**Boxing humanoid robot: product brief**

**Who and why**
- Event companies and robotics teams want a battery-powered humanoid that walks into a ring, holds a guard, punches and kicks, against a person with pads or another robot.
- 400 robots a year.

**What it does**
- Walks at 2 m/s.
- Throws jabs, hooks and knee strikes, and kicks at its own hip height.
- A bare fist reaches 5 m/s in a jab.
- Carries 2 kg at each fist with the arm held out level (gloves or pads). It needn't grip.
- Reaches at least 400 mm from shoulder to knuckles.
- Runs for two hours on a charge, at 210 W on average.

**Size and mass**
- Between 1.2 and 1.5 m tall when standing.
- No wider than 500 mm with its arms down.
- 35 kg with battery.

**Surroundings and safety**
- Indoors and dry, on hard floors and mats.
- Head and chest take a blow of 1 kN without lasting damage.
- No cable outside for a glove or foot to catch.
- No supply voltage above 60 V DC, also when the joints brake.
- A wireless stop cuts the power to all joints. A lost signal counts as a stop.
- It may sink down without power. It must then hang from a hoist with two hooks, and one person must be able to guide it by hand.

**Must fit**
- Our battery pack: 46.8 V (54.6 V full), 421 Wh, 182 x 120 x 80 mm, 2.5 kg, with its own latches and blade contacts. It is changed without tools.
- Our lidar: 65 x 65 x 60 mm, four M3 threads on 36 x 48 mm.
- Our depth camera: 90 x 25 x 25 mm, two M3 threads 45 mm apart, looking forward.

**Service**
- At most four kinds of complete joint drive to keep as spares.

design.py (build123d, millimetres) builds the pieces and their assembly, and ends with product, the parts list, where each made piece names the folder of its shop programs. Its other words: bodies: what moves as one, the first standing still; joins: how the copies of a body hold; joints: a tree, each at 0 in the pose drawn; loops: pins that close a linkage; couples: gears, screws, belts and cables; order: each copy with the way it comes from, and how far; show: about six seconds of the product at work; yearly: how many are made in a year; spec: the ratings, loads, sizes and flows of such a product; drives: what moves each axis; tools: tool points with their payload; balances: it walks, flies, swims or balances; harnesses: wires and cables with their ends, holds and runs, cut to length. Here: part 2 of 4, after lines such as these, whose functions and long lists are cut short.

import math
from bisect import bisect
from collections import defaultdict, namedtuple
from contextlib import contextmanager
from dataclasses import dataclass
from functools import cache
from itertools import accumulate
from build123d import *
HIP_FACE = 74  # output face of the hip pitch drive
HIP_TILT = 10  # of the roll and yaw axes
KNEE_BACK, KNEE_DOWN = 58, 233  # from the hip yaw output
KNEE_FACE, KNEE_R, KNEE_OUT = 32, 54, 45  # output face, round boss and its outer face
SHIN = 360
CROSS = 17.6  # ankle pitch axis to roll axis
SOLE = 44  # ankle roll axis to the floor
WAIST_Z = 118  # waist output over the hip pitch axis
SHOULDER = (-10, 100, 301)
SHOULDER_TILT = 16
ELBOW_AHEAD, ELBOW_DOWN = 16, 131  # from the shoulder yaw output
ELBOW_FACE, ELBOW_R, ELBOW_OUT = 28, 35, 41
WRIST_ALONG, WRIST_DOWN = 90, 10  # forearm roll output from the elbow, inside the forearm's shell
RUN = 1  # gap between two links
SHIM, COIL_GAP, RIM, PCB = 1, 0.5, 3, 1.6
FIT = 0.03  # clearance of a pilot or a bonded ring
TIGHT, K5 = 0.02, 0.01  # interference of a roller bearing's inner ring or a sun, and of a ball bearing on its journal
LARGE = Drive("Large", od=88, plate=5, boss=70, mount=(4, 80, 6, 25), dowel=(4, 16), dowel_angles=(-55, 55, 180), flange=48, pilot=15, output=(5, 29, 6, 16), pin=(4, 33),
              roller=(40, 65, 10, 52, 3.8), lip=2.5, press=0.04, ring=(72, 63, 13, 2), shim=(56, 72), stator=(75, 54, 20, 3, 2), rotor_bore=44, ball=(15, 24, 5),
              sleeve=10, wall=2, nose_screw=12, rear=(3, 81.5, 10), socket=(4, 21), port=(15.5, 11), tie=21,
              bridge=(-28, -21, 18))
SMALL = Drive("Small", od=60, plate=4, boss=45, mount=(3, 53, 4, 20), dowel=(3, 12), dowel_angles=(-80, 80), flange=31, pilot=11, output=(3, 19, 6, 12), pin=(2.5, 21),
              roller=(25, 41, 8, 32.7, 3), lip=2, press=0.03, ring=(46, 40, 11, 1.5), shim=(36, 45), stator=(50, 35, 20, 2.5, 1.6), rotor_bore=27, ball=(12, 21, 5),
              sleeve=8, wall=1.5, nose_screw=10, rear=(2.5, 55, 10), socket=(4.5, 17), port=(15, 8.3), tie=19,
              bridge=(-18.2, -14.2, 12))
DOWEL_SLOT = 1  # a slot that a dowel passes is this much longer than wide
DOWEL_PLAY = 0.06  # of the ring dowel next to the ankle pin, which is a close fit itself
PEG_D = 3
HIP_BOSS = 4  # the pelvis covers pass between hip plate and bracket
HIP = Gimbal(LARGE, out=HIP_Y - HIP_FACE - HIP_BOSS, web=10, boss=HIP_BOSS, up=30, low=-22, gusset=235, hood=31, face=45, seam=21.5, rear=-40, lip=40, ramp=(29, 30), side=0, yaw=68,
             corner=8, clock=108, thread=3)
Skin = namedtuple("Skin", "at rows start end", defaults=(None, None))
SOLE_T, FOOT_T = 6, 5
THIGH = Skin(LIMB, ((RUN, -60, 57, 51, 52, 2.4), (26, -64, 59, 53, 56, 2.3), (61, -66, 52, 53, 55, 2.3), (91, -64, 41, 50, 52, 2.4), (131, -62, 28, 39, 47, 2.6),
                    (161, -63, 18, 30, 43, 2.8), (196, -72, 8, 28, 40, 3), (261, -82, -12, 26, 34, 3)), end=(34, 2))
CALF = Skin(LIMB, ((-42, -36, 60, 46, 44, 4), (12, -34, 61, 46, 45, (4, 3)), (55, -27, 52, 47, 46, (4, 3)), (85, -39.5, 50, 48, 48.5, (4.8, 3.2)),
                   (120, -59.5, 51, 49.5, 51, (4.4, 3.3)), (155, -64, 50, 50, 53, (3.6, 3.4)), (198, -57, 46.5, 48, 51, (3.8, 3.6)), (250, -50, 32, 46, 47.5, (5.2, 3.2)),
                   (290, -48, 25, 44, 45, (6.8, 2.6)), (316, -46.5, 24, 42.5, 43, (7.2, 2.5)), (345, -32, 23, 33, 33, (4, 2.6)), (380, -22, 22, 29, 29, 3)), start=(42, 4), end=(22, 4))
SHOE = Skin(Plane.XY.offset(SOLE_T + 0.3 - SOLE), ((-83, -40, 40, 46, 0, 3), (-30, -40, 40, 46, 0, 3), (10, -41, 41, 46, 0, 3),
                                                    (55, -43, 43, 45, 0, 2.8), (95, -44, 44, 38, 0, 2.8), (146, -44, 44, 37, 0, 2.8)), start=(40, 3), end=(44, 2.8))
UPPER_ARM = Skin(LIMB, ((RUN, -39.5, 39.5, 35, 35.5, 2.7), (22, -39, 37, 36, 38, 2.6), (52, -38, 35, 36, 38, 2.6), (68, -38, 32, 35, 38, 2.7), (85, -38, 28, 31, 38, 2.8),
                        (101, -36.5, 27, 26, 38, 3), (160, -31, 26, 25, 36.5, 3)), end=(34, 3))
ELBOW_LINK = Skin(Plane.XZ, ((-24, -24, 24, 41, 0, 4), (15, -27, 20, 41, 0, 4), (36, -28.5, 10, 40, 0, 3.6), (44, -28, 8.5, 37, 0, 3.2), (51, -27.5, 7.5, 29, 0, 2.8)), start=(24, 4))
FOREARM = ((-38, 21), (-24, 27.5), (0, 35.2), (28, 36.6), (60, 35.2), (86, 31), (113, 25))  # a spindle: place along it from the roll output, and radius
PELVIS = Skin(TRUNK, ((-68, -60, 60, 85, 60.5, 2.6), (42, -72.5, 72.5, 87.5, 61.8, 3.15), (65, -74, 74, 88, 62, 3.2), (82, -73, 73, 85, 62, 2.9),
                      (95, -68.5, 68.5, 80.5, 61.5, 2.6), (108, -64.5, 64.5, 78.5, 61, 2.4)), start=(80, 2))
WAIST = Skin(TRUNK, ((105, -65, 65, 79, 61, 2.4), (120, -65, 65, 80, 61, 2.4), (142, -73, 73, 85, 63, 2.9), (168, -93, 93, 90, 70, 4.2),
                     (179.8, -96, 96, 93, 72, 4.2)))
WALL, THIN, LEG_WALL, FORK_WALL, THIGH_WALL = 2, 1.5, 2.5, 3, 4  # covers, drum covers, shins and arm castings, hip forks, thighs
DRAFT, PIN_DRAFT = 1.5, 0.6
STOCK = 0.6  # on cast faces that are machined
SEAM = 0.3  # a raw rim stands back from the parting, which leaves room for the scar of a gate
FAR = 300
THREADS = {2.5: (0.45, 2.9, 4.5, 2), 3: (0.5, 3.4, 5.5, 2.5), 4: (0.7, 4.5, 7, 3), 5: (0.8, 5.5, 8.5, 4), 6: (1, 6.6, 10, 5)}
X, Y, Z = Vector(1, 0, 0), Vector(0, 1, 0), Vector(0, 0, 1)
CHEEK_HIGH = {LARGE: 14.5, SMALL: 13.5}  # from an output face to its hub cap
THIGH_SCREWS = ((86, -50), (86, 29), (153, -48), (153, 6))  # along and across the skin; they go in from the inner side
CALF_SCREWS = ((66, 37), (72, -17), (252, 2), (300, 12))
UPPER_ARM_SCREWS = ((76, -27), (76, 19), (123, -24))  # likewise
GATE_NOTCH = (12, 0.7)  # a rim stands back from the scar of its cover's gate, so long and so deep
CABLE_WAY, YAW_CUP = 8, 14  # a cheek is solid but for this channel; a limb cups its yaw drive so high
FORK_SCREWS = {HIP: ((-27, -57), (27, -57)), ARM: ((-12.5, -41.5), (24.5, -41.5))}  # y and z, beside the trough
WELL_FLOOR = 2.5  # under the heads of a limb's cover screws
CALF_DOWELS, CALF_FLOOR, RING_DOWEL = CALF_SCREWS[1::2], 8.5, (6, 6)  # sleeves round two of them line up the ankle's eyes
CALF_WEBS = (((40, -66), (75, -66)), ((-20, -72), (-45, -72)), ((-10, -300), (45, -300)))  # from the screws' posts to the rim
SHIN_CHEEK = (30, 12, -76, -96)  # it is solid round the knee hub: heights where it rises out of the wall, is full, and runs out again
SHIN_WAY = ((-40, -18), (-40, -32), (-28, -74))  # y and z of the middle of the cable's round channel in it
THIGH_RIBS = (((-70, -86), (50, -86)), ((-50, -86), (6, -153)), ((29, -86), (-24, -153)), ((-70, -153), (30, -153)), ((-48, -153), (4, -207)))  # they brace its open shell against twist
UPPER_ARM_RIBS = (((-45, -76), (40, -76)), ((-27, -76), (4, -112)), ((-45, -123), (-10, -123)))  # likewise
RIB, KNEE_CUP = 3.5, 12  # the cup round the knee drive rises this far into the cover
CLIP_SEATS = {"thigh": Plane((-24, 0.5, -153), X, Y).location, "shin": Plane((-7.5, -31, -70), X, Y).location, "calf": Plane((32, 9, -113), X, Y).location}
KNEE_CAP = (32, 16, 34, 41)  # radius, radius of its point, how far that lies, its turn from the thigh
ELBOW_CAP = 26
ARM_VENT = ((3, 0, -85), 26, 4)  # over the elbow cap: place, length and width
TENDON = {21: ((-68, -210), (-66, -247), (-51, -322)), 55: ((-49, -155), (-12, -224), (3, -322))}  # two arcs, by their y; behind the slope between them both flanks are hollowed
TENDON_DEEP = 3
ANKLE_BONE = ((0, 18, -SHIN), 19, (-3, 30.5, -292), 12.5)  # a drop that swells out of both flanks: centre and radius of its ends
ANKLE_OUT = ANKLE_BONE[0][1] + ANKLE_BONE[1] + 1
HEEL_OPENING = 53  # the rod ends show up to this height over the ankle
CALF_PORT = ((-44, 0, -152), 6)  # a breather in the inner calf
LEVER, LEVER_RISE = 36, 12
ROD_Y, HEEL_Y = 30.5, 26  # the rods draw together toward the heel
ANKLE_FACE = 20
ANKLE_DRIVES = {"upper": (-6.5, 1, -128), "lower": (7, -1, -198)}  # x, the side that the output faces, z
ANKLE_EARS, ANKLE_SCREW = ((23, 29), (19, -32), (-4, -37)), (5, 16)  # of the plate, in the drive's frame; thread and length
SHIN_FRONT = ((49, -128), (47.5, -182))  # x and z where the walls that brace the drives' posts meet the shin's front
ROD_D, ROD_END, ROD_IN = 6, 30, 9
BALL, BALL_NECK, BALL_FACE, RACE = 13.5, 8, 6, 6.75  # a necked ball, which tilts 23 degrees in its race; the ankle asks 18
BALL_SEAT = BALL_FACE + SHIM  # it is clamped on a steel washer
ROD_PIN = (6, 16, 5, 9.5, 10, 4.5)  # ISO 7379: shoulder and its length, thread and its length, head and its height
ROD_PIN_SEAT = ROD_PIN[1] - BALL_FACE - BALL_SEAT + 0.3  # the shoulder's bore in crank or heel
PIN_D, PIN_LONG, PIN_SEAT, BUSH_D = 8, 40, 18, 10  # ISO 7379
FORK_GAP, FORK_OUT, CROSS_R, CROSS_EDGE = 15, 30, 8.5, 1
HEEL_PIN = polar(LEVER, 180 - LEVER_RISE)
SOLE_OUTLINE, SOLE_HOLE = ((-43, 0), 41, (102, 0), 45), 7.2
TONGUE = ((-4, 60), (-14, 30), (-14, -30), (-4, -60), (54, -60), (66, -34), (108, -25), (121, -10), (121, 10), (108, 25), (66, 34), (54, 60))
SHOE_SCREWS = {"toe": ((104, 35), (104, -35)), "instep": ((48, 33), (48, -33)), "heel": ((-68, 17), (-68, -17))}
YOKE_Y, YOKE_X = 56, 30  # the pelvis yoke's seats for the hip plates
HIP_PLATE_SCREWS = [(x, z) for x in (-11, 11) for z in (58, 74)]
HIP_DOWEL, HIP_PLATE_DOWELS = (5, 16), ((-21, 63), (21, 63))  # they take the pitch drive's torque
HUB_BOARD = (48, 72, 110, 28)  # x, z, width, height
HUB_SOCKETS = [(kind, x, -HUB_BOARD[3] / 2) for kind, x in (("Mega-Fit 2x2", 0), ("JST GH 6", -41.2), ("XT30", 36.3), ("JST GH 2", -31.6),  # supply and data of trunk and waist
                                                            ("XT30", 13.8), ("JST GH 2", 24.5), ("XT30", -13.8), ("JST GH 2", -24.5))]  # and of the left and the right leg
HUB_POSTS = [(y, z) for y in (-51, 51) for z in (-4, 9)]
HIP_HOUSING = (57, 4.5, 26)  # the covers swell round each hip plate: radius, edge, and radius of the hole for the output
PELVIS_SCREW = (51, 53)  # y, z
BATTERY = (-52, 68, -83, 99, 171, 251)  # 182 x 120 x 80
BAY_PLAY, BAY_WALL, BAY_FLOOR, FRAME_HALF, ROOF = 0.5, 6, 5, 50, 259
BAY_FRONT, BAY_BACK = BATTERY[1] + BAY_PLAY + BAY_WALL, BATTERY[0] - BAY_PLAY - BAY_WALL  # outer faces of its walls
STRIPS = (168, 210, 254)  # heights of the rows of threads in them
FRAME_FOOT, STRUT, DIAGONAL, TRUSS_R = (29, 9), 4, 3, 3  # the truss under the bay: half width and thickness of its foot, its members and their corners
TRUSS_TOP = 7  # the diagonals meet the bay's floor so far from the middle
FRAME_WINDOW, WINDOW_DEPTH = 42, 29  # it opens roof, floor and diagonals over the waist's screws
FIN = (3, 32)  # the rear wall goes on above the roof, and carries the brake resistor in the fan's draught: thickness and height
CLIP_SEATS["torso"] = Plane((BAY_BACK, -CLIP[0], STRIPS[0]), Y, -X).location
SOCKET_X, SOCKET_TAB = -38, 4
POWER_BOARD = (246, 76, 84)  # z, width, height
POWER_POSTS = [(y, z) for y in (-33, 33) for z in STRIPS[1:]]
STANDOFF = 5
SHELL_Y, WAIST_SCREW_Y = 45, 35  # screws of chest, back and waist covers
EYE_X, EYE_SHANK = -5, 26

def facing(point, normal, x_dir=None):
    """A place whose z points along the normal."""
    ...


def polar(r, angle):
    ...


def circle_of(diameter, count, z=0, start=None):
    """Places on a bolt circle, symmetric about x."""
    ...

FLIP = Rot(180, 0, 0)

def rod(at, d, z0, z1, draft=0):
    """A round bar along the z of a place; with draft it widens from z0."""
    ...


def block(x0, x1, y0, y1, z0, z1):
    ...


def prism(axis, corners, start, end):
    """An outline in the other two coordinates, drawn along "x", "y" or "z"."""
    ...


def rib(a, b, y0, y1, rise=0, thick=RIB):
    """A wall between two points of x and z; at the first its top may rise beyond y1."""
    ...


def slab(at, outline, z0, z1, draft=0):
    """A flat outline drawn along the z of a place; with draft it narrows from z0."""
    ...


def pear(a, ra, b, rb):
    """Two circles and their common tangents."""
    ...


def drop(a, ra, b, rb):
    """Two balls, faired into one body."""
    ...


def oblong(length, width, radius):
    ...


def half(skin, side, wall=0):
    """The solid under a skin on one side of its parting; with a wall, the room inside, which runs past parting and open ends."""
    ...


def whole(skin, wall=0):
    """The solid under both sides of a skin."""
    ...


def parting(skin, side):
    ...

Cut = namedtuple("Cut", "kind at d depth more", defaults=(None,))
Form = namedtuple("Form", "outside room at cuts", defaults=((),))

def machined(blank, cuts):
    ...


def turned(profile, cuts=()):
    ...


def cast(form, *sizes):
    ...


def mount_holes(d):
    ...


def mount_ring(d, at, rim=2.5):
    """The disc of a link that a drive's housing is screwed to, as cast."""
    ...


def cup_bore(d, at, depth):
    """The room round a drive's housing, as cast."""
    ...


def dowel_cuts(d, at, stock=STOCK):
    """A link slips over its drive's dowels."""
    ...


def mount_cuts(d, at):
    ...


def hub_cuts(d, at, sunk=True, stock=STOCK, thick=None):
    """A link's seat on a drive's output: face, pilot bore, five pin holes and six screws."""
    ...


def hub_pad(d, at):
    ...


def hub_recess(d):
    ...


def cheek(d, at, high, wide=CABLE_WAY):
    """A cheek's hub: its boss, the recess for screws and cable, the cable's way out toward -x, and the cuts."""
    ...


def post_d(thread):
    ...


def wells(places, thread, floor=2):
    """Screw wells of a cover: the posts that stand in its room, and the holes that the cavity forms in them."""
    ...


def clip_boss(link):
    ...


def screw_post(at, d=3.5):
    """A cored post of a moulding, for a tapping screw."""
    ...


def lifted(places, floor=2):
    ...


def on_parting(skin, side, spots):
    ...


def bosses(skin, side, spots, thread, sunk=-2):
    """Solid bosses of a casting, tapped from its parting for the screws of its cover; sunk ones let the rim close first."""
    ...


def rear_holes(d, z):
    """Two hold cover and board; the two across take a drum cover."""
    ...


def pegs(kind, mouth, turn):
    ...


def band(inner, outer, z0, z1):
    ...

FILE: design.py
def make_rod_end():
    """The bore runs along y and the shank along z."""
    with BuildPart() as end:
        Cylinder(9, RACE, rotation=(90, 0, 0))
        add(turned([(0, 7.5), (3.2, 7.5), (5, 13), (5, ROD_END - 6.5), (6.5, ROD_END - 5), (6.5, ROD_END), (0, ROD_END)]))
        add([rod(Pos(), ROD_D, ROD_END - ROD_IN - 3, ROD_END + 1), *(block(-7, 7, s * 5.5, s * 7, 13, ROD_END + 1) for s in (-1, 1))], mode=Mode.SUBTRACT)
        Sphere(BALL / 2 + 0.03, rotation=(90, 0, 0), mode=Mode.SUBTRACT)
    return end.part


def make_rod_end_ball():
    with BuildPart() as ball:
        Sphere(BALL / 2)
        Cylinder(BALL, 2 * BALL_FACE, mode=Mode.INTERSECT)
        Cylinder(BALL_NECK / 2, 2 * BALL_FACE)
        Cylinder(ROD_D / 2 + 0.01, BALL, mode=Mode.SUBTRACT)
    return ball.part


def make_ball_spacer():
    return turned(band(ROD_D + 0.1, 12, 0, SHIM))


def make_shoulder_screw(d, long, thread, tip, head, high):
    """ISO 7379; the shoulder's end is z = 0."""
    r, neck = d / 2 - 0.01, 0.38 * thread
    with BuildPart() as pin:
        add(turned([(0, -tip), (thread / 2, -tip, 0.6), (thread / 2, -2.4), (neck, -2.4), (neck, 0), (r, 0, 0.24), (r, long), (head / 2, long), (head / 2, long + high, 0.5), (0, long + high)]))
        with BuildSketch(Plane.XY.offset(long + high)):
            RegularPolygon(d / 4, 6, major_radius=False)
        extrude(amount=-0.6 * high, mode=Mode.SUBTRACT)
    return pin.part


def make_dowel(d, long, bore=0):
    """Ground to m6."""
    lead_in = 0.3 if bore else 0.1 * d
    return turned([(bore / 2, 0), ((d + K5) / 2, 0, lead_in), ((d + K5) / 2, long, lead_in), (bore / 2, long)])


def make_ankle_bush():
    return turned([(PIN_D / 2 + 0.02, 1), (7.5, 1), (7.5, 0), (BUSH_D / 2 + TIGHT, 0), (BUSH_D / 2 + TIGHT, -8.5, 0.4), (PIN_D / 2 + 0.02, -8.5)])


def make_lifting_eye():
    with BuildPart() as eye:
        add(turned([(0, -EYE_SHANK), (3, -EYE_SHANK, 0.6), (3, 0), (6.5, 0), (6.5, 2), (2, 5), (0, 5)]))
        with Locations(Location((0, 0, 15), (90, 0, 0))):
            Torus(11, 2.7)
    return eye.part


# ---------------------------------------------------------------- hip and shoulder gimbals
def pitch_hub(g):
    return facing((0, -g.out - g.boss, g.up), Y, X)


def roll_mount(g):
    return facing((g.face, 0, 0), X, (0, *polar(1, g.clock)))


def roll_hub(g):
    return facing((g.face, 0, 0), X, Z)


def yaw_hub(g):
    return facing((0, g.side, -g.yaw), Z, -X)


def drum_outline(g, wall=0):
    """The drum with the ridge over its cable, seen along the roll axis."""
    return pear((0, 0), g.drive.od / 2 + 3 - wall, (g.web - g.out + g.corner, g.hood), g.corner - wall)


@cache
def bracket_form(g):
    """The drum's front part, on a web that reaches back to the pitch output."""
    d, r, front, back = g.drive, g.drive.flange / 2, g.face - RUN, g.face - g.drive.seat - STOCK
    ring, low, top = facing((back, 0, 0), X), g.low, g.hood + g.corner - 1
    ridge, inner = min(g.up + r - 2, top + 9), g.web - g.out
    with BuildPart() as outside:
        add(slab(ring, drum_outline(g), g.seam - back, front - back))
        with BuildSketch(Plane.XZ.offset(g.out)):
            with Locations((0, g.up)):
                Circle(r)
            Polygon((-r, -2), (g.seam, low), (front, low), (front, top), (g.seam, ridge), (g.corner, g.up + r - 0.5), (0, g.up + r), (-r, g.up), align=None)
        extrude(amount=-g.web)
        add(prism("x", [(1 - g.out, top), (1 - g.out, low), polar(d.od / 2 + 2, g.gusset), (inner + g.corner, top)], g.seam, front))
        if g is HIP:  # a haunch leads the web's upper edge into the drum
            add(prism("x", [(inner - 1, top - 6), (inner - 1, ridge), (inner, ridge), (inner + 3 * g.corner, top + 3), (inner + 3 * g.corner, top - 6)], g.seam, front)
                & prism("y", [(g.seam, low), (front, low), (front, top), (g.seam, ridge)], -FAR, FAR))
        add(rod(pitch_hub(g), d.flange - 1, -STOCK, g.boss + 1))
        add(cup_bore(d, roll_mount(g), FAR), mode=Mode.SUBTRACT)
    return Form(outside.part, None, ring, hub_cuts(d, pitch_hub(g), thick=g.web + g.boss) + mount_cuts(d, roll_mount(g)))


def make_bracket(g):
    """The shoulder's is cast, the hip's milled."""
    return cast(bracket_form, g)


def drum_screws(g):
    return [roll_mount(g) * Rot(0, 0, angle) * rear_holes(g.drive, -g.drive.board_top)[0] for angle in (90, 270)]


@cache
def drum_form(g):
    d, r = g.drive, g.drive.flange / 2
    mouth, top = g.seam - SEAM, g.hood + g.corner - 1
    at, long = facing((mouth, 0, 0), -X, -Y), mouth - g.rear
    posts, holes = wells(drum_screws(g), d.rear[0])
    scallops = [slab(s * Pos(4, 0, 2), oblong(THREADS[d.rear[0]][2] + 8.5, THREADS[d.rear[0]][2] + 0.5, 2.4), 0, 40, -PIN_DRAFT) for s in drum_screws(g)]
    with BuildPart() as outside:
        add(slab(at, drum_outline(g).mirror(Plane.YZ), 0, long, 0.7))
        fillet(outside.edges().group_by(Axis.X)[0], 3)
        add(scallops + holes[2:], mode=Mode.SUBTRACT)
    with BuildPart() as room:
        add(slab(at, drum_outline(g, THIN).mirror(Plane.YZ), -1, long - THIN, 0.7))
        fillet(room.edges().group_by(Axis.X)[0], 3 - THIN)
        add([slab(s * Pos(4, 0), oblong(post_d(d.rear[0]) + 8, post_d(d.rear[0]), 3.6), 0, 40, -PIN_DRAFT) for s in drum_screws(g)], mode=Mode.SUBTRACT)
        add(prism("y", [(mouth + 1, g.low - 0.9), (-r - 1, -2.5), (-r - 1, top - 2.5), (mouth + 1, top - 1.6)], -g.out - 5, g.web - g.out + 5))  # notch for the bracket
    return Form(outside.part, room.part, at)


def make_drum_cover(g):
    return cast(drum_form, g)


def trough(g):
    """Half the width of the trough in a fork's floor, which holds the yaw screws and the cable."""
    return hub_recess(g.drive) / 2


def fork_screws(g):
    """Into the rear end of the floor."""
    return [facing((g.rear - RUN, y, z), -X) for y, z in FORK_SCREWS[g]]


def fork_saddle(g):
    return facing((trough(g) + 5, g.side / 2, g.drive.web - g.yaw), Z, Y)


def drum_room(g):
    """Between the cheeks: the drum, the bracket's swing and the trough."""
    r, (off, slope), floor = g.drive.od / 2 + 3 + RUN, g.ramp, g.drive.web - g.yaw
    ramp = lambda y: (y, y * math.tan(math.radians(slope)) - off / math.cos(math.radians(slope)))
    inner, outer, tip = g.side - trough(g), g.side + trough(g), math.sqrt(r * r - g.lip ** 2) + 2
    knee = (off / math.cos(math.radians(slope)) - r) / math.tan(math.radians(slope))
    return prism("x", [(70, 70), (70, -g.lip), (tip, -g.lip), (outer, -r), (outer, floor), (inner, floor), (inner, -r), ramp(knee), ramp(-70), (-70, 70)], -FAR, g.face)


@cache
def fork_form(g, skin):
    """The front cheek on the roll output, and the floor on the yaw output."""
    d, floor = g.drive, g.drive.web - g.yaw
    boss, recess, gap, cuts = cheek(d, roll_hub(g), CHEEK_HIGH[d])
    deep, top = g.face + CHEEK_HIGH[d] - 4, -hub_recess(d) / 2 - 4
    with BuildPart() as outside:
        add([whole(skin), boss, hub_pad(d, yaw_hub(g))])
        add([recess, block(-FAR, g.rear - RUN, -FAR, FAR, -FAR, FAR)], mode=Mode.SUBTRACT)
    with BuildPart() as room:
        add([drum_room(g), half(skin, 1, FORK_WALL) & block(g.face - 1, FAR, -FAR, FAR, 14, FAR)] if g is HIP else drum_room(g))
        add([rod(roll_hub(g), hub_recess(d) + 5, 0, 30), hub_pad(d, roll_hub(g))], mode=Mode.SUBTRACT)
        add([gap, prism("y", [(g.face - 1, top), (deep, top), (deep - 1, floor + 12), (deep - 4, floor + 3), (g.face + 1, floor), (g.face - 1, floor)], -CABLE_WAY / 2, CABLE_WAY / 2 + g.side / 2)])
    taps = [Cut("tap", at, g.thread, 3 * g.thread + 1) for at in fork_screws(g)]
    return Form(outside.part, room.part, parting(skin, 1), [*cuts, *taps, *hub_cuts(d, yaw_hub(g), thick=d.web)])


def make_fork(g, skin):
    return cast(fork_form, g, skin)


@cache
def fork_cover_form(g, skin):
    """The rear cheek."""
    at = parting(skin, -1) * Pos(0, 0, RUN - g.rear)
    posts, holes = wells(fork_screws(g), g.thread)
    with BuildPart() as outside:
        add(half(skin, -1))
        add([at * block(-FAR, FAR, -FAR, FAR, -FAR, 0), *holes], mode=Mode.SUBTRACT)
    with BuildPart() as room:
        add(half(skin, -1, WALL))
        add([Pos(1, 0) * post for post in posts], mode=Mode.SUBTRACT)
    return Form(outside.part, room.part, at)


def make_fork_cover(g, skin):
    return cast(fork_cover_form, g, skin)


# ---------------------------------------------------------------- thigh and upper arm: one shell round the yaw drive and the drive of knee or elbow
# The cover's posts meet the casting's "rise" beyond the parting; "gate" is where the cover is gated, down its rear rim.
Limb = namedtuple("Limb", "drive skin ahead down face radius out wall ribs screws tapping rise gate clock cap_screws")
LEG = Limb(LARGE, THIGH, -KNEE_BACK, KNEE_DOWN, KNEE_FACE, KNEE_R, KNEE_OUT, THIGH_WALL, THIGH_RIBS, THIGH_SCREWS, 3.5, 12, 112, 72, 54)
UPPER = Limb(SMALL, UPPER_ARM, ELBOW_AHEAD, ELBOW_DOWN, ELBOW_FACE, ELBOW_R, ELBOW_OUT, LEG_WALL, UPPER_ARM_RIBS, UPPER_ARM_SCREWS, 2.9, 10, 98, 90, 44)
YAW_MOUNT = facing((0, 0, 0), Z, Y)  # the sockets look toward the cover


def limb_mount(m):
    x, z = polar(1, m.clock)
    return facing((m.ahead, -m.face, -m.down), -Y, (x, 0, z))


def barrel(at, radius, high, edge, floor=0):
    with BuildPart() as boss:
        add(rod(Pos(), 2 * radius, floor, high, -DRAFT))
        fillet(boss.edges().group_by(Axis.Z)[-1], edge)
    return at * boss.part


def limb_screws(m):
    """Where the casting's wells meet the cover's posts."""
    return lifted(on_parting(m.skin, 1, m.screws), -m.rise)


@cache
def limb_form(m):
    d, high, (long, deep) = m.drive, m.face - RUN, GATE_NOTCH
    axis, bore = facing((m.ahead, 0, -m.down), -Y, -Z), cup_bore(m.drive, limb_mount(m), FAR)
    posts, holes = wells(limb_screws(m), math.ceil(m.tapping), WELL_FLOOR)
    raised = [post & block(-FAR, FAR, -2, FAR, -FAR, FAR) for post in posts]
    posts += [block(-FAR, FAR, -FAR, 2, -d.seat - YAW_CUP, 5) - cup_bore(d, YAW_MOUNT, FAR), *(rib(*ends, -FAR, -0.5) - bore for ends in m.ribs)]
    cup, taps = rod(axis, 2 * (m.radius - m.wall + 1), -KNEE_CUP, high - d.plate) - bore, []
    if m is LEG:
        post, tap = clip_boss("thigh")
        posts, taps, raised = [*posts, post], [tap], [*raised, cup, rod(CLIP_SEATS["thigh"], 7.4, -2, 0)]
    with BuildPart() as outside:
        add([half(m.skin, 1), barrel(axis, m.radius, high, 3), mount_ring(d, YAW_MOUNT), *raised])
        add(holes, mode=Mode.SUBTRACT)
    with BuildPart() as room:
        add([half(m.skin, 1, m.wall), barrel(axis, m.radius - m.wall, high - 1, 1, -1), block(-FAR, 0, -deep, 1, -m.gate - long / 2, long / 2 - m.gate)])
        add([rod(axis, 2 * m.radius - 2, high - d.plate - STOCK, high + 5), *posts, cup], mode=Mode.SUBTRACT)
    return Form(outside.part, room.part, parting(m.skin, 1), [*mount_cuts(d, YAW_MOUNT), *taps, *mount_cuts(d, limb_mount(m))])


def make_limb_body(m):
    return cast(limb_form, m)


def cap_place(m):
    x, z = polar(1, -90 - KNEE_CAP[3] - HIP_TILT)
    return facing((m.ahead, m.out, -m.down), Y, (x, 0, z))


@cache
def limb_cover_form(m):
    axis = facing((m.ahead, 0, -m.down), Y, -Z)
    posts = [screw_post(at * FLIP, m.tapping) for at in limb_screws(m)]
    edge = 14 if m is LEG else 8
    with BuildPart() as outside:
        add([half(m.skin, -1), barrel(axis, m.radius, m.out, edge)])
        add([rod(cap_place(m), m.cap_screws - 12, -WALL - 0.5, 1), *(rod(cap_place(m) * at, 1.7, -6, 1) for at in circle_of(m.cap_screws, 3))], mode=Mode.SUBTRACT)
        if m is UPPER:
            add(slab(facing(ARM_VENT[0], Y), oblong(*ARM_VENT[1:], 1.5), 20, 45, -PIN_DRAFT), mode=Mode.SUBTRACT)
    with BuildPart() as room:
        add([half(m.skin, -1, WALL), barrel(axis, m.radius - WALL, m.out - WALL, edge - WALL, -1)])
        add([*posts, *(rod(cap_place(m) * at, 4.6, -5.5, 0, 2) for at in circle_of(m.cap_screws, 3))], mode=Mode.SUBTRACT)
    return Form(outside.part, room.part, parting(m.skin, -1))


def make_limb_cover(m):
    return cast(limb_cover_form, m)


CAP_T, CAP_FLOOR = 3, 1.2


@cache
def cap_form(m):
    """The black lid over the sockets of knee or elbow."""
    with BuildPart() as outside:
        with BuildSketch():
            add(pear((0, 0), KNEE_CAP[0], (KNEE_CAP[2], 0), KNEE_CAP[1])) if m is LEG else Circle(ELBOW_CAP)
        extrude(amount=CAP_T, taper=10)
        fillet(outside.edges().group_by(Axis.Z)[-1], 1)
        with Locations(circle_of(m.cap_screws, 3, CAP_T)):
            CounterBoreHole(1.25, 2.3, CAP_T - CAP_FLOOR)
    return Form(outside.part, None, Pos())


def make_joint_cap(m):
    return cast(cap_form, m)


# ---------------------------------------------------------------- shin, ankle and foot
KNEE_HUB = facing((0, -KNEE_FACE, 0), -Y, Z)
ANKLE_POSTS = 11.5  # across


def ankle_mount(which):
    """Both plates are alike: the lower one lies upside down."""
    x, side, z = ANKLE_DRIVES[which]
    return facing((x, side * ANKLE_FACE, z), side * Y, X)


def ankle_screws(which):
    """On the plate's face that looks outward."""
    spots = [(ankle_mount(which) * Pos(*ear)).position for ear in ANKLE_EARS]
    y = ANKLE_FACE - RUN if ANKLE_DRIVES[which][1] > 0 else SMALL.seat - ANKLE_FACE
    return [facing((p.X, y, p.Z), Y) for p in spots]


def knee_clearance(y0, y1):
    return [rod(facing((0, 0, 0), Y, Z), 2 * KNEE_R + 3, y0, y1), prism("y", [(100, -20), (100, 80), (-100, 80), (-100, -80), (-20, -60), (0, -20)], y0, y1)]


def ankle_clearance(side):
    """Room for the rod ends behind the fork, and for the foot between its legs."""
    return [prism("y", [(-100, HEEL_OPENING - SHIN), (-25, HEEL_OPENING - SHIN), (-14, HEEL_OPENING - 12 - SHIN), (-15, -40 - SHIN), (-100, -40 - SHIN)], -side, side * 80),
            block(-100, 100, -side, side * (FORK_GAP + 0.5), -40 - SHIN, 38 - SHIN)]


def ankle_eye(side):
    return facing((0, side * FORK_GAP, -SHIN), -side * Y)


def calf(side, wall=0):
    """One flank's solid with its hollow and its ankle bone, or the room in it."""
    with BuildPart() as behind:
        for y, arc in TENDON.items():
            with BuildSketch(Plane.XZ.offset(side * y)):
                with BuildLine():
                    ThreePointArc(*arc)
                    Polyline(arc[-1], (-90, arc[-1][1]), (-90, arc[0][1]), arc[0])
                make_face()
        loft(ruled=True)
    hollow = Pos(0.6 * wall, 0.9 * side * wall, 0.3 * wall) * behind.part - Pos(0.5, side * TENDON_DEEP, 0) * half(CALF, side, wall)
    low, wide, high, narrow = ANKLE_BONE
    with BuildPart() as flank:
        add(half(CALF, side, wall))
        add(hollow, mode=Mode.SUBTRACT)
        if not wall:
            add(drop((low[0], -side * low[1], low[2]), wide, (high[0], -side * high[1], high[2]), narrow))
    return flank.part


def shin_pads(side):
    """The halves meet on four pads, which are faced in one set-up with the ankle's eye; the raw rims stand back. Gives pads, the rim's relief and cuts."""
    places, (d, long) = on_parting(CALF, side, CALF_SCREWS), RING_DOWEL
    seats = [Cut("seat", at * FLIP, d + DOWEL_PLAY * (side < 0), long / 2 + 0.3 * (side < 0)) for at in on_parting(CALF, side, CALF_DOWELS)]
    if side < 0:  # the dowel far from the ankle sits in a slot
        seats[0] = seats[0]._replace(kind="gap", d=d + DOWEL_SLOT, more=(d + FIT, d / 2 - 0.1))
    return ([rod(at, 9, -STOCK, 1) for at in places], parting(CALF, side) * block(-FAR, 2 * FAR, -FAR, FAR, -1, SEAM),
            [*(Cut("face", at * FLIP, 11, STOCK) for at in places), *seats])


def shin_cheek():
    top, full, end, foot = SHIN_CHEEK
    face, wall = -KNEE_FACE - 0.3, -KNEE_FACE - CHEEK_HIGH[LARGE]
    return prism("x", [(-60, top), (wall, top), (face, full), (face, end), (wall, foot), (-60, foot)], -FAR, FAR)


def shin_way():
    """From the hub's recess, up a ramp and out of the cheek."""
    floor = [(y - CABLE_WAY / 2 + 0.2, z) for y, z in SHIN_WAY]
    with BuildPart() as channel:
        add(prism("x", [*floor, (-20, floor[-1][1]), (-20, floor[0][1])], -CABLE_WAY / 2, CABLE_WAY / 2))
        fillet([edge for edge in channel.edges() if edge.center().Y < -KNEE_FACE and abs((edge % 0).Z) > 0.5], CABLE_WAY / 2 - 0.5)
        add(block(-FAR, FAR, -FAR, FAR, 1 - hub_recess(LARGE) / 2, 0), mode=Mode.SUBTRACT)
    return channel.part


def post_walls():
    """They tie each post of the ankle drives to its neighbours, the calf's screw posts or the shin's front."""
    (low, high, top), (near, far, bottom) = ([(at.position.X, at.position.Z) for at in ankle_screws(which)] for which in ANKLE_DRIVES)
    knee, hollow, shank, _ = ((x, -z) for z, x in CALF_SCREWS)
    rim, upper, lower = -2, ANKLE_FACE - SMALL.seat - 1.5, RUN - ANKLE_FACE - 1.5
    sloping = ((top, hollow, 3 * rim), (high, knee, 2 * rim), (high, SHIN_FRONT[0], rim), (low, SHIN_FRONT[0], rim))
    return [rib(top, high, -60, upper), *(rib(a, b, -60, end, upper - end) for a, b, end in sloping),
            *(rib(*ends, -60, lower) for ends in ((near, low), (near, SHIN_FRONT[1]), (bottom, far), (bottom, shank)))]


@cache
def shin_inner_form():
    boss, recess, _, cuts = cheek(LARGE, KNEE_HUB, CHEEK_HIGH[LARGE])
    posts, taps = bosses(CALF, 1, CALF_SCREWS, 4)
    seats = [at * Pos(0, 0, -SMALL.plate) for which in ANKLE_DRIVES for at in ankle_screws(which)]
    eye, (clip_posts, clip_taps) = ankle_eye(-1), zip(clip_boss("shin"), clip_boss("calf"))
    pads, relief, pad_cuts = shin_pads(1)
    with BuildPart() as outside:
        add([calf(1) - relief, *pads, boss, *(rod(at, ANKLE_POSTS, -16, STOCK) for at in seats[:3])])
        add([wall & block(-FAR, FAR, -1, FAR, -FAR, FAR) for wall in (*post_walls()[:5], clip_posts[1])])  # these stand up into the outer half
        add([recess, rod(facing(CALF_PORT[0], -Y), CALF_PORT[1], 32, 60)], mode=Mode.SUBTRACT)
    with BuildPart() as stiffeners:
        add([rod(KNEE_HUB, hub_recess(LARGE) + 5, 0, 30), hub_pad(LARGE, KNEE_HUB), rod(eye, 22, -30, STOCK), *posts, *(rod(at, ANKLE_POSTS, -80, STOCK) for at in seats),
             shin_cheek(), *post_walls(), *(rib(*ends, -60, -1.5) for ends in CALF_WEBS), *clip_posts])
    with BuildPart() as room:
        add([calf(1, LEG_WALL), *knee_clearance(-KNEE_FACE, 1), *ankle_clearance(-1)])
        add(stiffeners.part, mode=Mode.SUBTRACT)
        add(shin_way())
    cuts += [*pad_cuts, *taps, *clip_taps, *(Cut("face", at, ANKLE_POSTS + 0.5, STOCK) for at in seats), *(Cut("tap", at, ANKLE_SCREW[0], ANKLE_SCREW[1] + 1 - SMALL.plate) for at in seats),
             Cut("face", eye, 23, STOCK), Cut("counterbore", eye, PIN_D, PIN_SEAT - FORK_GAP), Cut("tap through", eye, 6, ANKLE_OUT - FORK_GAP)]
    return Form(outside.part, room.part, parting(CALF, 1) * Pos(0, 0, SEAM), cuts)


def make_shin_inner():
    return cast(shin_inner_form)


@cache
def shin_outer_form():
    posts, holes = wells(on_parting(CALF, -1, CALF_SCREWS), 4, CALF_FLOOR)
    pads, relief, cuts = shin_pads(-1)
    eye = ankle_eye(1)
    top = eye * Pos(0, 0, FORK_GAP - ANKLE_OUT) * FLIP
    with BuildPart() as outside:
        add([calf(-1) - relief, *pads])
        add([*knee_clearance(-1, 80), *holes], mode=Mode.SUBTRACT)
    with BuildPart() as room:
        add([calf(-1, WALL), *ankle_clearance(1)])
        add([rod(eye, 22, -30, STOCK), *posts, *pads, *(rib(*ends, 1.5, 60) for ends in CALF_WEBS)], mode=Mode.SUBTRACT)
    cuts += [Cut("face", eye, 23, STOCK), Cut("ream", eye, PIN_D, FORK_OUT + 1 - FORK_GAP), Cut("pocket", top, 14, ANKLE_OUT + PIN_SEAT - PIN_LONG)]
    return Form(outside.part, room.part, parting(CALF, -1) * Pos(0, 0, SEAM), cuts)


def make_shin_outer():
    return cast(shin_outer_form)


def ankle_plate_outline():
    with BuildSketch() as outline:
        Circle(SMALL.od / 2 + 1.5)
        for ear in ANKLE_EARS:
            add(pear((0, 0), 16, ear, 5))
    return outline.sketch


def ankle_plate_cuts():
    top = Pos(0, 0, -RUN)
    return [Cut("bore", top, SMALL.boss, SMALL.plate), *(Cut("sink", at, SMALL.mount[0], SMALL.plate) for at in mount_holes(SMALL)), *dowel_cuts(SMALL, Pos(), 0),
            *(Cut("drill", top * Pos(*ear), THREADS[ANKLE_SCREW[0]][1], SMALL.plate) for ear in ANKLE_EARS)]


def make_ankle_plate():
    return machined(slab(Pos(), ankle_plate_outline(), -SMALL.seat, -RUN), ankle_plate_cuts())


CRANK_BOSS, CRANK_BOSS_R, CRANK_EYE = 9, 4, 7  # the boss reaches past the mount, for the thread; its radius and the eye's
CRANK_HUB, CRANK_WAIST = 14, (16.5, 20, 24)  # the hub's radius; the hollow in each flank that the rod end's collar swings into: its centre, and across
CRANK_SEAT = ROD_Y - ANKLE_FACE - BALL_SEAT


def crank_cuts():
    eye, (x, y, across) = Pos(LEVER, 0, CRANK_SEAT), CRANK_WAIST
    return [*(Cut("pocket", Pos(x, s * y) * FLIP, across, SMALL.plate + 0.5) for s in (-1, 1)), *hub_cuts(SMALL, Pos(), stock=0),
            Cut("face", eye, 2 * CRANK_EYE + 1, STOCK), Cut("seat", eye, ROD_D, ROD_PIN_SEAT), Cut("tap through", eye, ROD_PIN[2], CRANK_SEAT + CRANK_BOSS)]


def make_ankle_crank():
    with BuildPart() as crank:
        with BuildSketch():
            add(pear((0, 0), CRANK_HUB, (LEVER, 0), CRANK_EYE))
        extrude(amount=SMALL.plate)
        with BuildSketch():
            with Locations((LEVER, 0)):
                Circle(CRANK_BOSS_R)
        extrude(amount=-CRANK_BOSS)
    return machined(crank.part, crank_cuts())


def rod_centres(which):
    x, _, z = ANKLE_DRIVES[which]
    return round(math.hypot(x, ROD_Y - HEEL_Y, SHIN + z), 1)


def rod_length(which):
    return rod_centres(which) - 2 * (ROD_END - ROD_IN)


def make_push_rod(which):
    return turned([(0, 0), (ROD_D / 2, 0, 0.5), (ROD_D / 2, rod_length(which), 0.5), (0, rod_length(which))])


CROSS_HALF = FORK_GAP - 1.1  # leaves the bushes' flanges 0.1 of play
CROSS_ENDS = [facing((0, s * CROSS_HALF, 0), s * Y) for s in (1, -1)] + [facing((s * CROSS_HALF, 0, -CROSS), s * X) for s in (1, -1)]
CROSS_CUTS = [Cut("ream", at, BUSH_D, 2 * CROSS_HALF) for at in CROSS_ENDS[::2]]


def make_ankle_cross():
    """Two square bars, one across the other."""
    with BuildPart() as cross:
        with BuildSketch(Plane.XY.offset(-CROSS / 2)):
            Rectangle(2 * CROSS_R, 2 * CROSS_HALF)
        extrude(amount=CROSS / 2 + CROSS_R)
        with BuildSketch(Plane.XY.offset(-CROSS / 2)):
            Rectangle(2 * CROSS_HALF, 2 * CROSS_R)
        extrude(amount=-CROSS / 2 - CROSS_R)
        fillet(cross.edges().filter_by(Axis.Z), CROSS_EDGE)
    return machined(cross.part, CROSS_CUTS)


FOOT_FLOOR = SOLE_T - SOLE
HEEL_POST = 9  # half its width
HEEL_ENDS = [facing((HEEL_PIN[0], s * (HEEL_Y - BALL_SEAT), CROSS + HEEL_PIN[1]), s * Y) for s in (1, -1)]

def shoe_screws(*names):
    return [Pos(x, y, FOOT_FLOOR) * FLIP for name in names or SHOE_SCREWS for x, y in SHOE_SCREWS[name]]


@cache
def foot_form():
    a, ra, b, rb = SOLE_OUTLINE
    top, gap, (x, z) = FOOT_FLOOR + FOOT_T, FORK_GAP - STOCK, (HEEL_PIN[0], CROSS + HEEL_PIN[1])
    with BuildPart() as outside:
        with BuildSketch(Plane.XY.offset(FOOT_FLOOR)):
            add(pear(a, ra - 4.5, b, rb - 4.5))
        extrude(amount=FOOT_T)
        for s in (-1, 1):
            with BuildSketch(Plane.YZ.offset(s * gap)):
                Circle(9)
                Polygon((-13, top), (13, top), (8.9, 1), (-8.9, 1), align=None)
            extrude(amount=s * (FORK_OUT - gap + 2 * (s < 0)))  # the rear ear runs into the heel post
        add([prism("y", [(-56, top), (-31, top), (-31, 9), (x + 5, z), (x - 6, z)], -HEEL_POST, HEEL_POST),
             prism("y", [(29, top), (105, top), (105, top + 2), (29, -15)], -2, 2), rod(HEEL_ENDS[0], 13, 2 * (BALL_SEAT - HEEL_Y) - STOCK, STOCK)])
    front = facing((FORK_OUT, 0, 0), X)
    cuts = [Cut("gap", Pos(0, 0, 9), 2 * FORK_GAP, 21, (40, 5.5)), Cut("pocket", front, 14, FORK_OUT + PIN_SEAT - PIN_LONG),
            Cut("ream", front * Pos(0, 0, PIN_LONG - PIN_SEAT - FORK_OUT), PIN_D, 8), Cut("counterbore", facing((-FORK_GAP, 0, 0), X), PIN_D, PIN_SEAT - FORK_GAP),
            Cut("plunge", facing((-53, 0, 0), -X), PIN_D, 53 - FORK_OUT), Cut("tap through", facing((-FORK_OUT, 0, 0), -X), 6, FORK_OUT - FORK_GAP),
            *(cut for at in HEEL_ENDS for cut in (Cut("face", at, 14, STOCK), Cut("seat", at, ROD_D, ROD_PIN_SEAT), Cut("tap", at, ROD_PIN[2], 14))),
            *(Cut("drill", at * Pos(0, 0, -FOOT_T) * FLIP, 3.9, FOOT_T) for at in shoe_screws())]
    return Form(outside.part, None, facing((0, 0, 0), Y), cuts)


def make_foot_plate():
    return cast(foot_form)


def sole_outline():
    with BuildSketch() as outline:
        add(pear(*SOLE_OUTLINE))
        with Locations([spot for spots in SHOE_SCREWS.values() for spot in spots]):
            Circle(SOLE_HOLE / 2, mode=Mode.SUBTRACT)
    return outline.sketch


def make_sole():
    return slab(Pos(), sole_outline(), -SOLE, FOOT_FLOOR)


@cache
def shoe_form(name):
    with BuildSketch() as tongue:
        Polygon(*TONGUE, align=None)
        fillet([v for v in tongue.vertices() if v.X > 60], 18)
        if name != "instep":
            offset(amount=SEAM)
    screws = [at * Pos(0, 0, -FOOT_T) * FLIP for at in shoe_screws(name)]
    with BuildPart() as outside:
        add(half(SHOE, 1))
        add(slab(Pos(), tongue.sketch, FOOT_FLOOR, 15, PIN_DRAFT if name == "instep" else -PIN_DRAFT), mode=Mode.INTERSECT if name == "instep" else Mode.SUBTRACT)
        add({"toe": [block(-FAR, 20, -FAR, FAR, -FAR, FAR)],
             "instep": [prism("y", [(-30, -20), (22, -20), (52, 14), (-30, 14)], -60, 60)],
             "heel": [block(20, FAR, -FAR, FAR, -FAR, FAR), prism("y", [(30, -20), (-38, -20), (-49, -6), (-55, 14), (30, 14)], -60, 60)]}[name], mode=Mode.SUBTRACT)
    with BuildPart() as room:
        add(half(SHOE, 1, WALL))
        add([screw_post(at) for at in screws], mode=Mode.SUBTRACT)
    return Form(outside.part, room.part, parting(SHOE, 1))


def make_shoe_cover(name):
    return cast(shoe_form, name)


# ---------------------------------------------------------------- elbow link, forearm and fist
ELBOW_HUB = facing((0, -ELBOW_FACE, 0), -Y, -X)
WRIST_HUB = facing((WRIST_ALONG, 0, -WRIST_DOWN), -X, Y)
WRIST_MOUNT = facing((0, 0, 0), -X, Y)  # the roll drive turns with the forearm; its sockets look out of the frame's open side
ALONG = facing((0, 0, 0), X, Z)
ELBOW_NECK = (33, 26, 41)  # the link's tube, which the forearm's shell turns round: outside, bore, and where it starts
ELBOW_SADDLE = facing((44.5, -19, -3), -X, Z)
ELBOW_WAY = ((22, -38.5), (34, -36.5), (39, -33), (40.8, -29))  # x and y of the floor of the cable's channel
FRAME_R, BULKHEAD, LUG = 32.8, (70.5, 74), (4, 26, 86, 104)  # the frame's half tube and its end wall; thickness, reach, corner and end of the gussets beyond
FOREARM_SCREWS = ((-9, 24, 0), (79, 21, LUG[0] / 2))  # x, z to both sides, and where the shells' posts end
FOREARM_GATES = {1: 20, -1: 40}  # x on the upper rim of the inner and the outer shell
CUFF, CUFF_TONGUE = FOREARM[-1][0], (17, 21, 9)  # the outer shell runs out on the back of the fist: half width, distance and radius of the tip
CORE_D, CORE_BORE, CORE_END, FIST_SCREW_X, FIST_GRIP = 30, 21, 154, 128, 0.8
FIST_SEAT = CORE_D / 2 + STANDOFF
PALM = Skin(Plane.XZ, ((CUFF + SEAM, -27, 27, 23, 25.5, 2.3), (122, -31.5, 30, 24, 27, 2.5), (136, -33, 31.5, 24.5, 28.5, 2.6), (176, -33, 32, 24.5, 29, 2.6)), end=(24, 2.4))
FINGERS, FINGER = ((-22.5, 21.5), (-7.5, 24.5), (7.5, 25.5), (22.5, 23.5)), (-5, 17, 7.5)  # z and radius of each curl; y of their axis, their width and rounding
THUMB = ((131, -13, 21), 12.5, (CORE_END, -25, 17), 9)


def elbow_bore(start, more=0):
    """The neck's bore and the cable's slot into it; a slide of the wax die forms them."""
    x, _, z = ELBOW_SADDLE.position
    return rod(WRIST_HUB, ELBOW_NECK[1] + 2 * more, SMALL.web - more, WRIST_ALONG - start) + block(start, x + more, RUN - ELBOW_FACE - more, 2, z - 5 - more, z + 4.5 + more)


@cache
def elbow_link_form():
    boss, recess, gap, cuts = cheek(SMALL, ELBOW_HUB, CHEEK_HIGH[SMALL])
    (neck, _, start), seat = ELBOW_NECK, ELBOW_SADDLE.position
    swing = lambda y0, y1: [rod(facing((0, 0, 0), Y, -X), 2 * ELBOW_R + 3, y0, y1), prism("y", [(20, -40), (44, -40), (43.5, -23), (start, -10), (start, 7.5), (46, 11), (20, 30)], y0, y1)]
    with BuildPart() as outside:
        add([half(ELBOW_LINK, 1), boss, rod(WRIST_HUB, neck, 0, WRIST_ALONG - ELBOW_R) - swing(-30, 30), hub_pad(SMALL, WRIST_HUB)])
        add([recess, elbow_bore(-40)], mode=Mode.SUBTRACT)
    with BuildPart() as room:
        add([*swing(-ELBOW_FACE, 1), prism("z", [*ELBOW_WAY, (ELBOW_WAY[-1][0], seat.Y), (ELBOW_WAY[0][0], seat.Y)], seat.Z - 5, seat.Z + 4.5)])
        add(hub_pad(SMALL, ELBOW_HUB), mode=Mode.SUBTRACT)
        add(gap)
    return Form(outside.part, room.part, parting(ELBOW_LINK, 1), [*cuts, *hub_cuts(SMALL, WRIST_HUB, sunk=False, thick=SMALL.web)])


def make_elbow_link():
    return cast(elbow_link_form)


def fist_screws(r):
    return [facing((FIST_SCREW_X, 0, s * r), s * Z) for s in (1, -1)]


def forearm_screws(side):
    """The ends of the posts in the inner shell (1) or the outer (-1); the second pair clamps the frame's gussets."""
    return [facing((x, -side * y, s * z), -side * Y) for x, z, y in FOREARM_SCREWS for s in (1, -1)]


def core_bore(end):
    return rod(ALONG, CORE_BORE - 1, BULKHEAD[1], end, PIN_DRAFT / 2)


@cache
def forearm_frame_form():
    (wall, end), (thick, reach, corner, tip), core = BULKHEAD, LUG, CORE_D / 2
    with BuildPart() as outside:
        add(ALONG * turned([(0, RUN), (FRAME_R, RUN), (FRAME_R, SMALL.board_top + 2), (FRAME_R - 2.3, end), (0, end)]))
        add([block(SMALL.seat + STOCK, x, y, FAR, -FAR, FAR) for x, y in ((wall, 0), (FAR, core + 0.5))], mode=Mode.SUBTRACT)
        add(ALONG * turned([(0, wall), (core, wall), (core, CORE_END, 1), (0, CORE_END)]))
        add(prism("y", [(x, s * z) for s in (1, -1) for x, z in ((end - 1, FRAME_R - 3), (corner, reach), (tip, core - 1))[::s]], -thick / 2, thick / 2))
        add([core_bore(CORE_END + 1), *(rod(at, THREADS[3][1], -thick - 1, 1) for at in forearm_screws(1)[2:])], mode=Mode.SUBTRACT)
    r = SMALL.od / 2 + STOCK
    room = ALONG * turned([(0, SMALL.seat + STOCK), (r, SMALL.seat + STOCK), (r, SMALL.board_top + 3), (r - 2, wall), (0, wall)])
    return Form(outside.part, room, Plane.XZ.location, [*mount_cuts(SMALL, WRIST_MOUNT), *(Cut("tap through", at, 3, 5.2) for at in fist_screws(core))])


def make_forearm_frame():
    return cast(forearm_frame_form)


def spindle(wall=0):
    """The forearm's outside, or the room in it; it runs on under the tongue."""
    end = CUFF + sum(CUFF_TONGUE[1:]) + 2
    spots = [(x, r - wall) for x, r in (*FOREARM, (end, FOREARM[-1][1] + 2))]
    with BuildPart() as body:
        with BuildSketch():
            with BuildLine():
                Spline(spots)
                Polyline(spots[-1], (end + wall, 0), (spots[0][0] - wall, 0), spots[0])
            make_face()
        revolve(axis=Axis.X)
    return body.part


def cuff_tongue(grow=0):
    wide, far, tip = CUFF_TONGUE
    return pear((CUFF - 4, 0), wide + grow, (CUFF + far, 0), tip + grow)


@cache
def forearm_shell_form(side):
    at, (long, deep), start = facing((0, 0, 0), -side * Y), GATE_NOTCH, FOREARM[0][0]
    posts, holes = wells(forearm_screws(1), 3) if side > 0 else ([screw_post(place, 2.9) for place in forearm_screws(-1)], [])
    beyond = lambda x, s, lean=0.6: at * prism("y", [(x, -1), (x - s * lean, 40), (x + s * FAR, 40), (x + s * FAR, -1)], -FAR, FAR)
    with BuildPart() as outside:
        add(Rot(90 - 90 * side, 0, 0) * spindle())
        add([at * block(-FAR, FAR, -FAR, FAR, -FAR, 0), beyond(start + 0.1, -1), *holes, *[beyond(CUFF, 1)] * (side > 0)], mode=Mode.SUBTRACT)
    with BuildPart() as room:
        add([Rot(90 - 90 * side, 0, 0) * spindle(WALL), block(FOREARM_GATES[-side] - long / 2, FOREARM_GATES[-side] + long / 2, -deep, deep, 0, FAR)])
        if side < 0:
            add(beyond(CUFF - 0.5, 1, -0.6) - slab(at, cuff_tongue(), 0, 40, -PIN_DRAFT))
        add(posts, mode=Mode.SUBTRACT)
    return Form(outside.part, room.part, at)


def make_forearm_shell(side):
    return cast(forearm_shell_form, side)


def fist_hole(at, out):
    """For a screw's head and its peg; a pin that is drawn before the mould opens forms it."""
    return rod(at, 7, 0, out) + rod(at, 6.4, -7, 1)


def finger(z, radius):
    y, wide, edge = FINGER
    with BuildPart() as curl:
        with Locations(Location((CORE_END, y, z), (0, 0, 180))):
            Cylinder(radius, wide)
        fillet(curl.edges().filter_by(GeomType.CIRCLE), edge)
    return curl.part


@cache
def fist_form():
    """Thumb up, fingers curled toward the inner side."""
    with BuildPart() as outside:
        add([whole(PALM), *(finger(*size) for size in FINGERS), drop(*THUMB)])
        add([fist_hole(at, 20) for at in fist_screws(FIST_SEAT)], mode=Mode.SUBTRACT)
        add(slab(facing((0, 0, 0), Y), cuff_tongue(0.7), 0, 40) - rod(ALONG, CORE_D + 11, 0, FAR), mode=Mode.SUBTRACT)
    return Form(outside.part, rod(ALONG, CORE_D - FIST_GRIP, CUFF - 1, CORE_END + 8), ALONG * Pos(0, 0, CORE_END - 1))


def make_fist():
    return cast(fist_form)


# ---------------------------------------------------------------- pelvis
WAIST_MOUNT = facing((0, 0, WAIST_Z), Z, X)
HIP_MOUNT = facing((0, HIP_FACE, 0), Y, X)
HUB_PLACE = facing((HUB_BOARD[0], 0, HUB_BOARD[1]), X, Y)
TAB_T, YOKE_LEG, YOKE_END = 13.5, 11, 49.5
CUP_BORE, HIP_CUP = LARGE.od + 2 * STOCK, LARGE.od + 18  # each drive of the pelvis sits in a cup


def pelvis_screws(side):
    return [facing((side * YOKE_X, s * PELVIS_SCREW[0], PELVIS_SCREW[1]), side * X) for s in (-1, 1)]


@cache
def pelvis_yoke_form():
    top, seat, posts = WAIST_Z - RUN, YOKE_Y + STOCK, [HUB_PLACE * Pos(*spot) for spot in HUB_POSTS]
    with BuildPart() as outside:
        add(turned([(0, YOKE_END), (YOKE_Y, YOKE_END), (YOKE_Y, 92), (HIP_CUP / 2 + 1, top), (0, top)]))
        add(block(-YOKE_X, YOKE_X, -FAR, FAR, 0, FAR), mode=Mode.INTERSECT)
        add([rod(Pos(), HIP_CUP, YOKE_END, top), block(-YOKE_X, YOKE_X, -seat, seat, YOKE_END, 85)])
        add([block(0, HUB_BOARD[0], y - 3.3, y + 3.3, HUB_BOARD[1] - z - 3.3, HUB_BOARD[1] + z + 3.3) for y, z in HUB_POSTS if z > 0])
    with BuildPart() as room:
        add([rod(Pos(), CUP_BORE, 0, WAIST_Z - LARGE.seat - STOCK), prism("x", [(s * y, z) for s in (1, -1) for y, z in ((YOKE_Y - YOKE_LEG, 0), (YOKE_Y - YOKE_LEG, 62), (30, 88))[::s]], -FAR, FAR)])
    cuts = [*mount_cuts(LARGE, WAIST_MOUNT), *(Cut("tap", at, 3, 9) for at in posts + pelvis_screws(1) + pelvis_screws(-1))]
    for s in (-1, 1):
        cuts += [Cut("gap", facing((0, s * seat, 67), s * Y), 76, STOCK, (50, 7.5)),
                 *(Cut("tap through", facing((x, s * YOKE_Y, z), s * Y), 5, YOKE_LEG + 3) for x, z in HIP_PLATE_SCREWS),
                 *(Cut("ream", facing((x, s * YOKE_Y, z), s * Y), HIP_DOWEL[0], YOKE_LEG + 3) for x, z in HIP_PLATE_DOWELS)]
    return Form(outside.part, room.part, Pos(0, 0, HUB_BOARD[1]), cuts)


def make_pelvis_yoke():
    return cast(pelvis_yoke_form)


def hip_plate_screws():
    return [facing((x, YOKE_Y + TAB_T, z), Y) for x, z in HIP_PLATE_SCREWS]


@cache
def hip_plate_form():
    seat = YOKE_Y - STOCK
    with BuildPart() as outside:
        add(rod(HIP_MOUNT, HIP_CUP, -26, -RUN))
        add(prism("x", [(HIP_FACE - 12, -60), (HIP_FACE - 12, -40), (HIP_FACE - 27, -5), (HIP_FACE - 27, -60)], -60, 60), mode=Mode.SUBTRACT)  # the fork swings in below
        add(block(-60, 60, 0, seat, YOKE_END - 0.5, 60), mode=Mode.SUBTRACT)
        add(prism("y", [(-39, 30), (-31, 58), (-17, 82), (17, 82), (31, 58), (39, 30)], seat, YOKE_Y + TAB_T)
            & prism("z", [(-40, seat), (-40, seat + 7), (-20, YOKE_Y + TAB_T), (20, YOKE_Y + TAB_T), (40, seat + 7), (40, seat)], 0, FAR))
        add([rod(at, 17, 0, 10) for at in hip_plate_screws()], mode=Mode.SUBTRACT)  # room for the countersink
    cuts = [*mount_cuts(LARGE, HIP_MOUNT), *dowel_cuts(LARGE, HIP_MOUNT * Rot(0, 0, 180)),  # turned round, it serves the right hip
            Cut("gap", facing((0, seat, YOKE_END + 24.7), -Y), 84, STOCK, (50, 7.5)), *(Cut("sink", at, 5, TAB_T + STOCK) for at in hip_plate_screws()),
            *(Cut("ream", facing((x, YOKE_Y, z), -Y), HIP_DOWEL[0] + FIT, TAB_T) for x, z in HIP_PLATE_DOWELS)]
    return Form(outside.part, rod(HIP_MOUNT, CUP_BORE, -27, -LARGE.seat - STOCK), facing((0, HIP_FACE - 12, 0), Y), cuts)


def make_hip_plate():
    return cast(hip_plate_form)


def hip_housings(side, wall):
    """Their ends lean, for draft."""
    r, edge, hole = HIP_HOUSING
    end = HIP_FACE + HIP_BOSS - 0.5 - wall
    with BuildPart() as housing:
        with BuildSketch(Plane.XZ) as section:
            Polygon((0, 2 - end), (r - wall, 2 - end), (r - wall, -1.5), (hole - 2, 0), (0, 0), align=None)
            fillet(section.vertices().group_by(Axis.X)[-1].sort_by(Axis.Y)[-1], edge - wall)
        revolve(axis=Axis.Z)
    at = Pos(0, end) * Rot(0, 0, -side * PIN_DRAFT) * facing((0, 0, 0), Y, -side * X)
    return [sided(at, s) * housing.part for s in (-1, 1)]


@cache
def pelvis_cover_form(side):
    at, axis = parting(PELVIS, side) * Pos(0, 0, SEAM), facing((0, 0, 0), Y, -side * X)
    posts, holes = wells(pelvis_screws(side), 3)
    lid = lambda z: prism("y", [(-side * 5, z), (side * 120, z - 1.5), (side * 120, FAR), (-side * 5, FAR)], -FAR, FAR)
    top = WAIST.rows[0][0] - RUN
    with BuildPart() as outside:
        add([half(PELVIS, side), *hip_housings(side, 0)])
        add([at * block(-FAR, FAR, -FAR, FAR, -FAR, 0), lid(top), *holes], mode=Mode.SUBTRACT)
    with BuildPart() as room:
        add(half(PELVIS, side, WALL))
        add(lid(top - WALL), mode=Mode.SUBTRACT)
        fillet(room.faces().sort_by(Axis.Z)[-1].edges().filter_by(GeomType.LINE, reverse=True), WALL / 2)
        add(hip_housings(side, WALL))
        add(posts, mode=Mode.SUBTRACT)
        add([rod(facing((0, 0, top), Z, -side * X), 114, -6, 6), rod(axis, 2 * HIP_HOUSING[2], -80, 80)])
    return Form(outside.part, room.part, at)


def make_pelvis_cover(side):
    return cast(pelvis_cover_form, side)


def plain_board(width, height, holes, sockets):
    """Sockets: their kind and the middle of their mouth, which looks to the upper or the lower edge."""
    with BuildPart() as board:
        with BuildSketch():
            Rectangle(width, height)
            with Locations(holes):
                Circle(1.6, mode=Mode.SUBTRACT)
            with Locations([at for kind, x, y in sockets for at in pegs(kind, (x, y), math.copysign(90, y))]):
                Circle(PEG_D / 2, mode=Mode.SUBTRACT)
        extrude(amount=PCB)
    return board.part


def make_hub_board():
    return plain_board(*HUB_BOARD[2:], HUB_POSTS, HUB_SOCKETS)


# ---------------------------------------------------------------- torso
SHOULDER_MOUNT = Pos(SHOULDER) * Rot(SHOULDER_TILT, 0, 0) * facing((0, 0, 0), Y, -X)
POWER_PLACE = facing((BAY_BACK - STANDOFF, 0, POWER_BOARD[0]), -X, -Y)
POWER_HOLES = [(y, z - POWER_BOARD[0]) for y, z in POWER_POSTS]
RESISTOR_PLACE = facing((BAY_BACK + FIN[0], 0, ROOF + FIN[1] / 2 + 0.5), X)
SOCKET_SCREWS = [facing((SOCKET_X + x, -FRAME_HALF, ROOF - 3.5), -Y) for x in (-7, 7)]
STOP_PINS = [facing((BAY_FRONT, 0, STRIPS[1]), X), facing((BAY_BACK, 0, STRIPS[1]), -X)]
SPEAKER_SCREWS = [facing((BAY_FRONT, y, STRIPS[1]), X) for y in (-27, 27)]


def shell_screws(side):
    return [facing((BAY_FRONT if side > 0 else BAY_BACK, y, z), side * X) for y in (-SHELL_Y, SHELL_Y) for z in STRIPS[1:]]


def waist_screws(side):
    return [facing((BAY_FRONT if side > 0 else BAY_BACK, y, STRIPS[0]), side * X) for y in (-WAIST_SCREW_Y, WAIST_SCREW_Y)]


def frame_section():
    """Outline and hollows of the torso's extrusion, as (x, z): the battery bay on a truss of foot, two struts and two diagonals. The bay comes last."""
    back, front, floor, (half_foot, thick) = BATTERY[0] - BAY_PLAY, BATTERY[1] + BAY_PLAY, BATTERY[4], FRAME_FOOT
    foot, under, corner, fin = WAIST_Z + thick, floor - BAY_FLOOR, STRIPS[0] - 5, BAY_BACK + FIN[0]
    outline = [(-half_foot, WAIST_Z), (half_foot, WAIST_Z), (BAY_FRONT - 2, corner), (BAY_FRONT, corner), (BAY_FRONT, ROOF), (fin, ROOF), (fin, ROOF + FIN[1]),
               (BAY_BACK, ROOF + FIN[1]), (BAY_BACK, corner), (BAY_BACK + 4, corner)]
    middle, hollows = [(-FRAME_WINDOW / 2 - 4, foot), (FRAME_WINDOW / 2 + 4, foot), (TRUSS_TOP, under), (-TRUSS_TOP, under)], []
    for s, strut, diagonal in ((-1, (outline[0], outline[-1]), middle[::3]), (1, outline[1:3], middle[1:3])):
        outer, inner = beside(*strut, -s * STRUT), beside(*diagonal, s * DIAGONAL)
        tip = foot + (under - foot) * (inner(foot) - outer(foot)) / (inner(foot) - outer(foot) + outer(under) - inner(under))
        hollows.append([(inner(tip), tip), (outer(under), under), (inner(under), under)][::s])
    return outline, [*hollows, middle, [(back, floor), (front, floor), (front, BATTERY[5] + 1), (back, BATTERY[5] + 1)]]


def beside(a, b, apart):
    """A line parallel to the one through two points, as x over z."""
    slope = (b[0] - a[0]) / (b[1] - a[1])
    return lambda z: a[0] + slope * (z - a[1]) + apart * math.hypot(1, slope)


def frame_profile():
    outline, hollows = frame_section()
    with BuildSketch() as profile:
        Polygon(*outline, align=None)
        for hollow in hollows:
            Polygon(*hollow, align=None, mode=Mode.SUBTRACT)
        fillet([v for wire in profile.face().inner_wires() for v in wire.vertices() if v.Y < BATTERY[4] - 1], TRUSS_R)
        fillet(profile.face().inner_wires().sort_by(Axis.Y)[-1].vertices(), BAY_PLAY)
    return profile.sketch
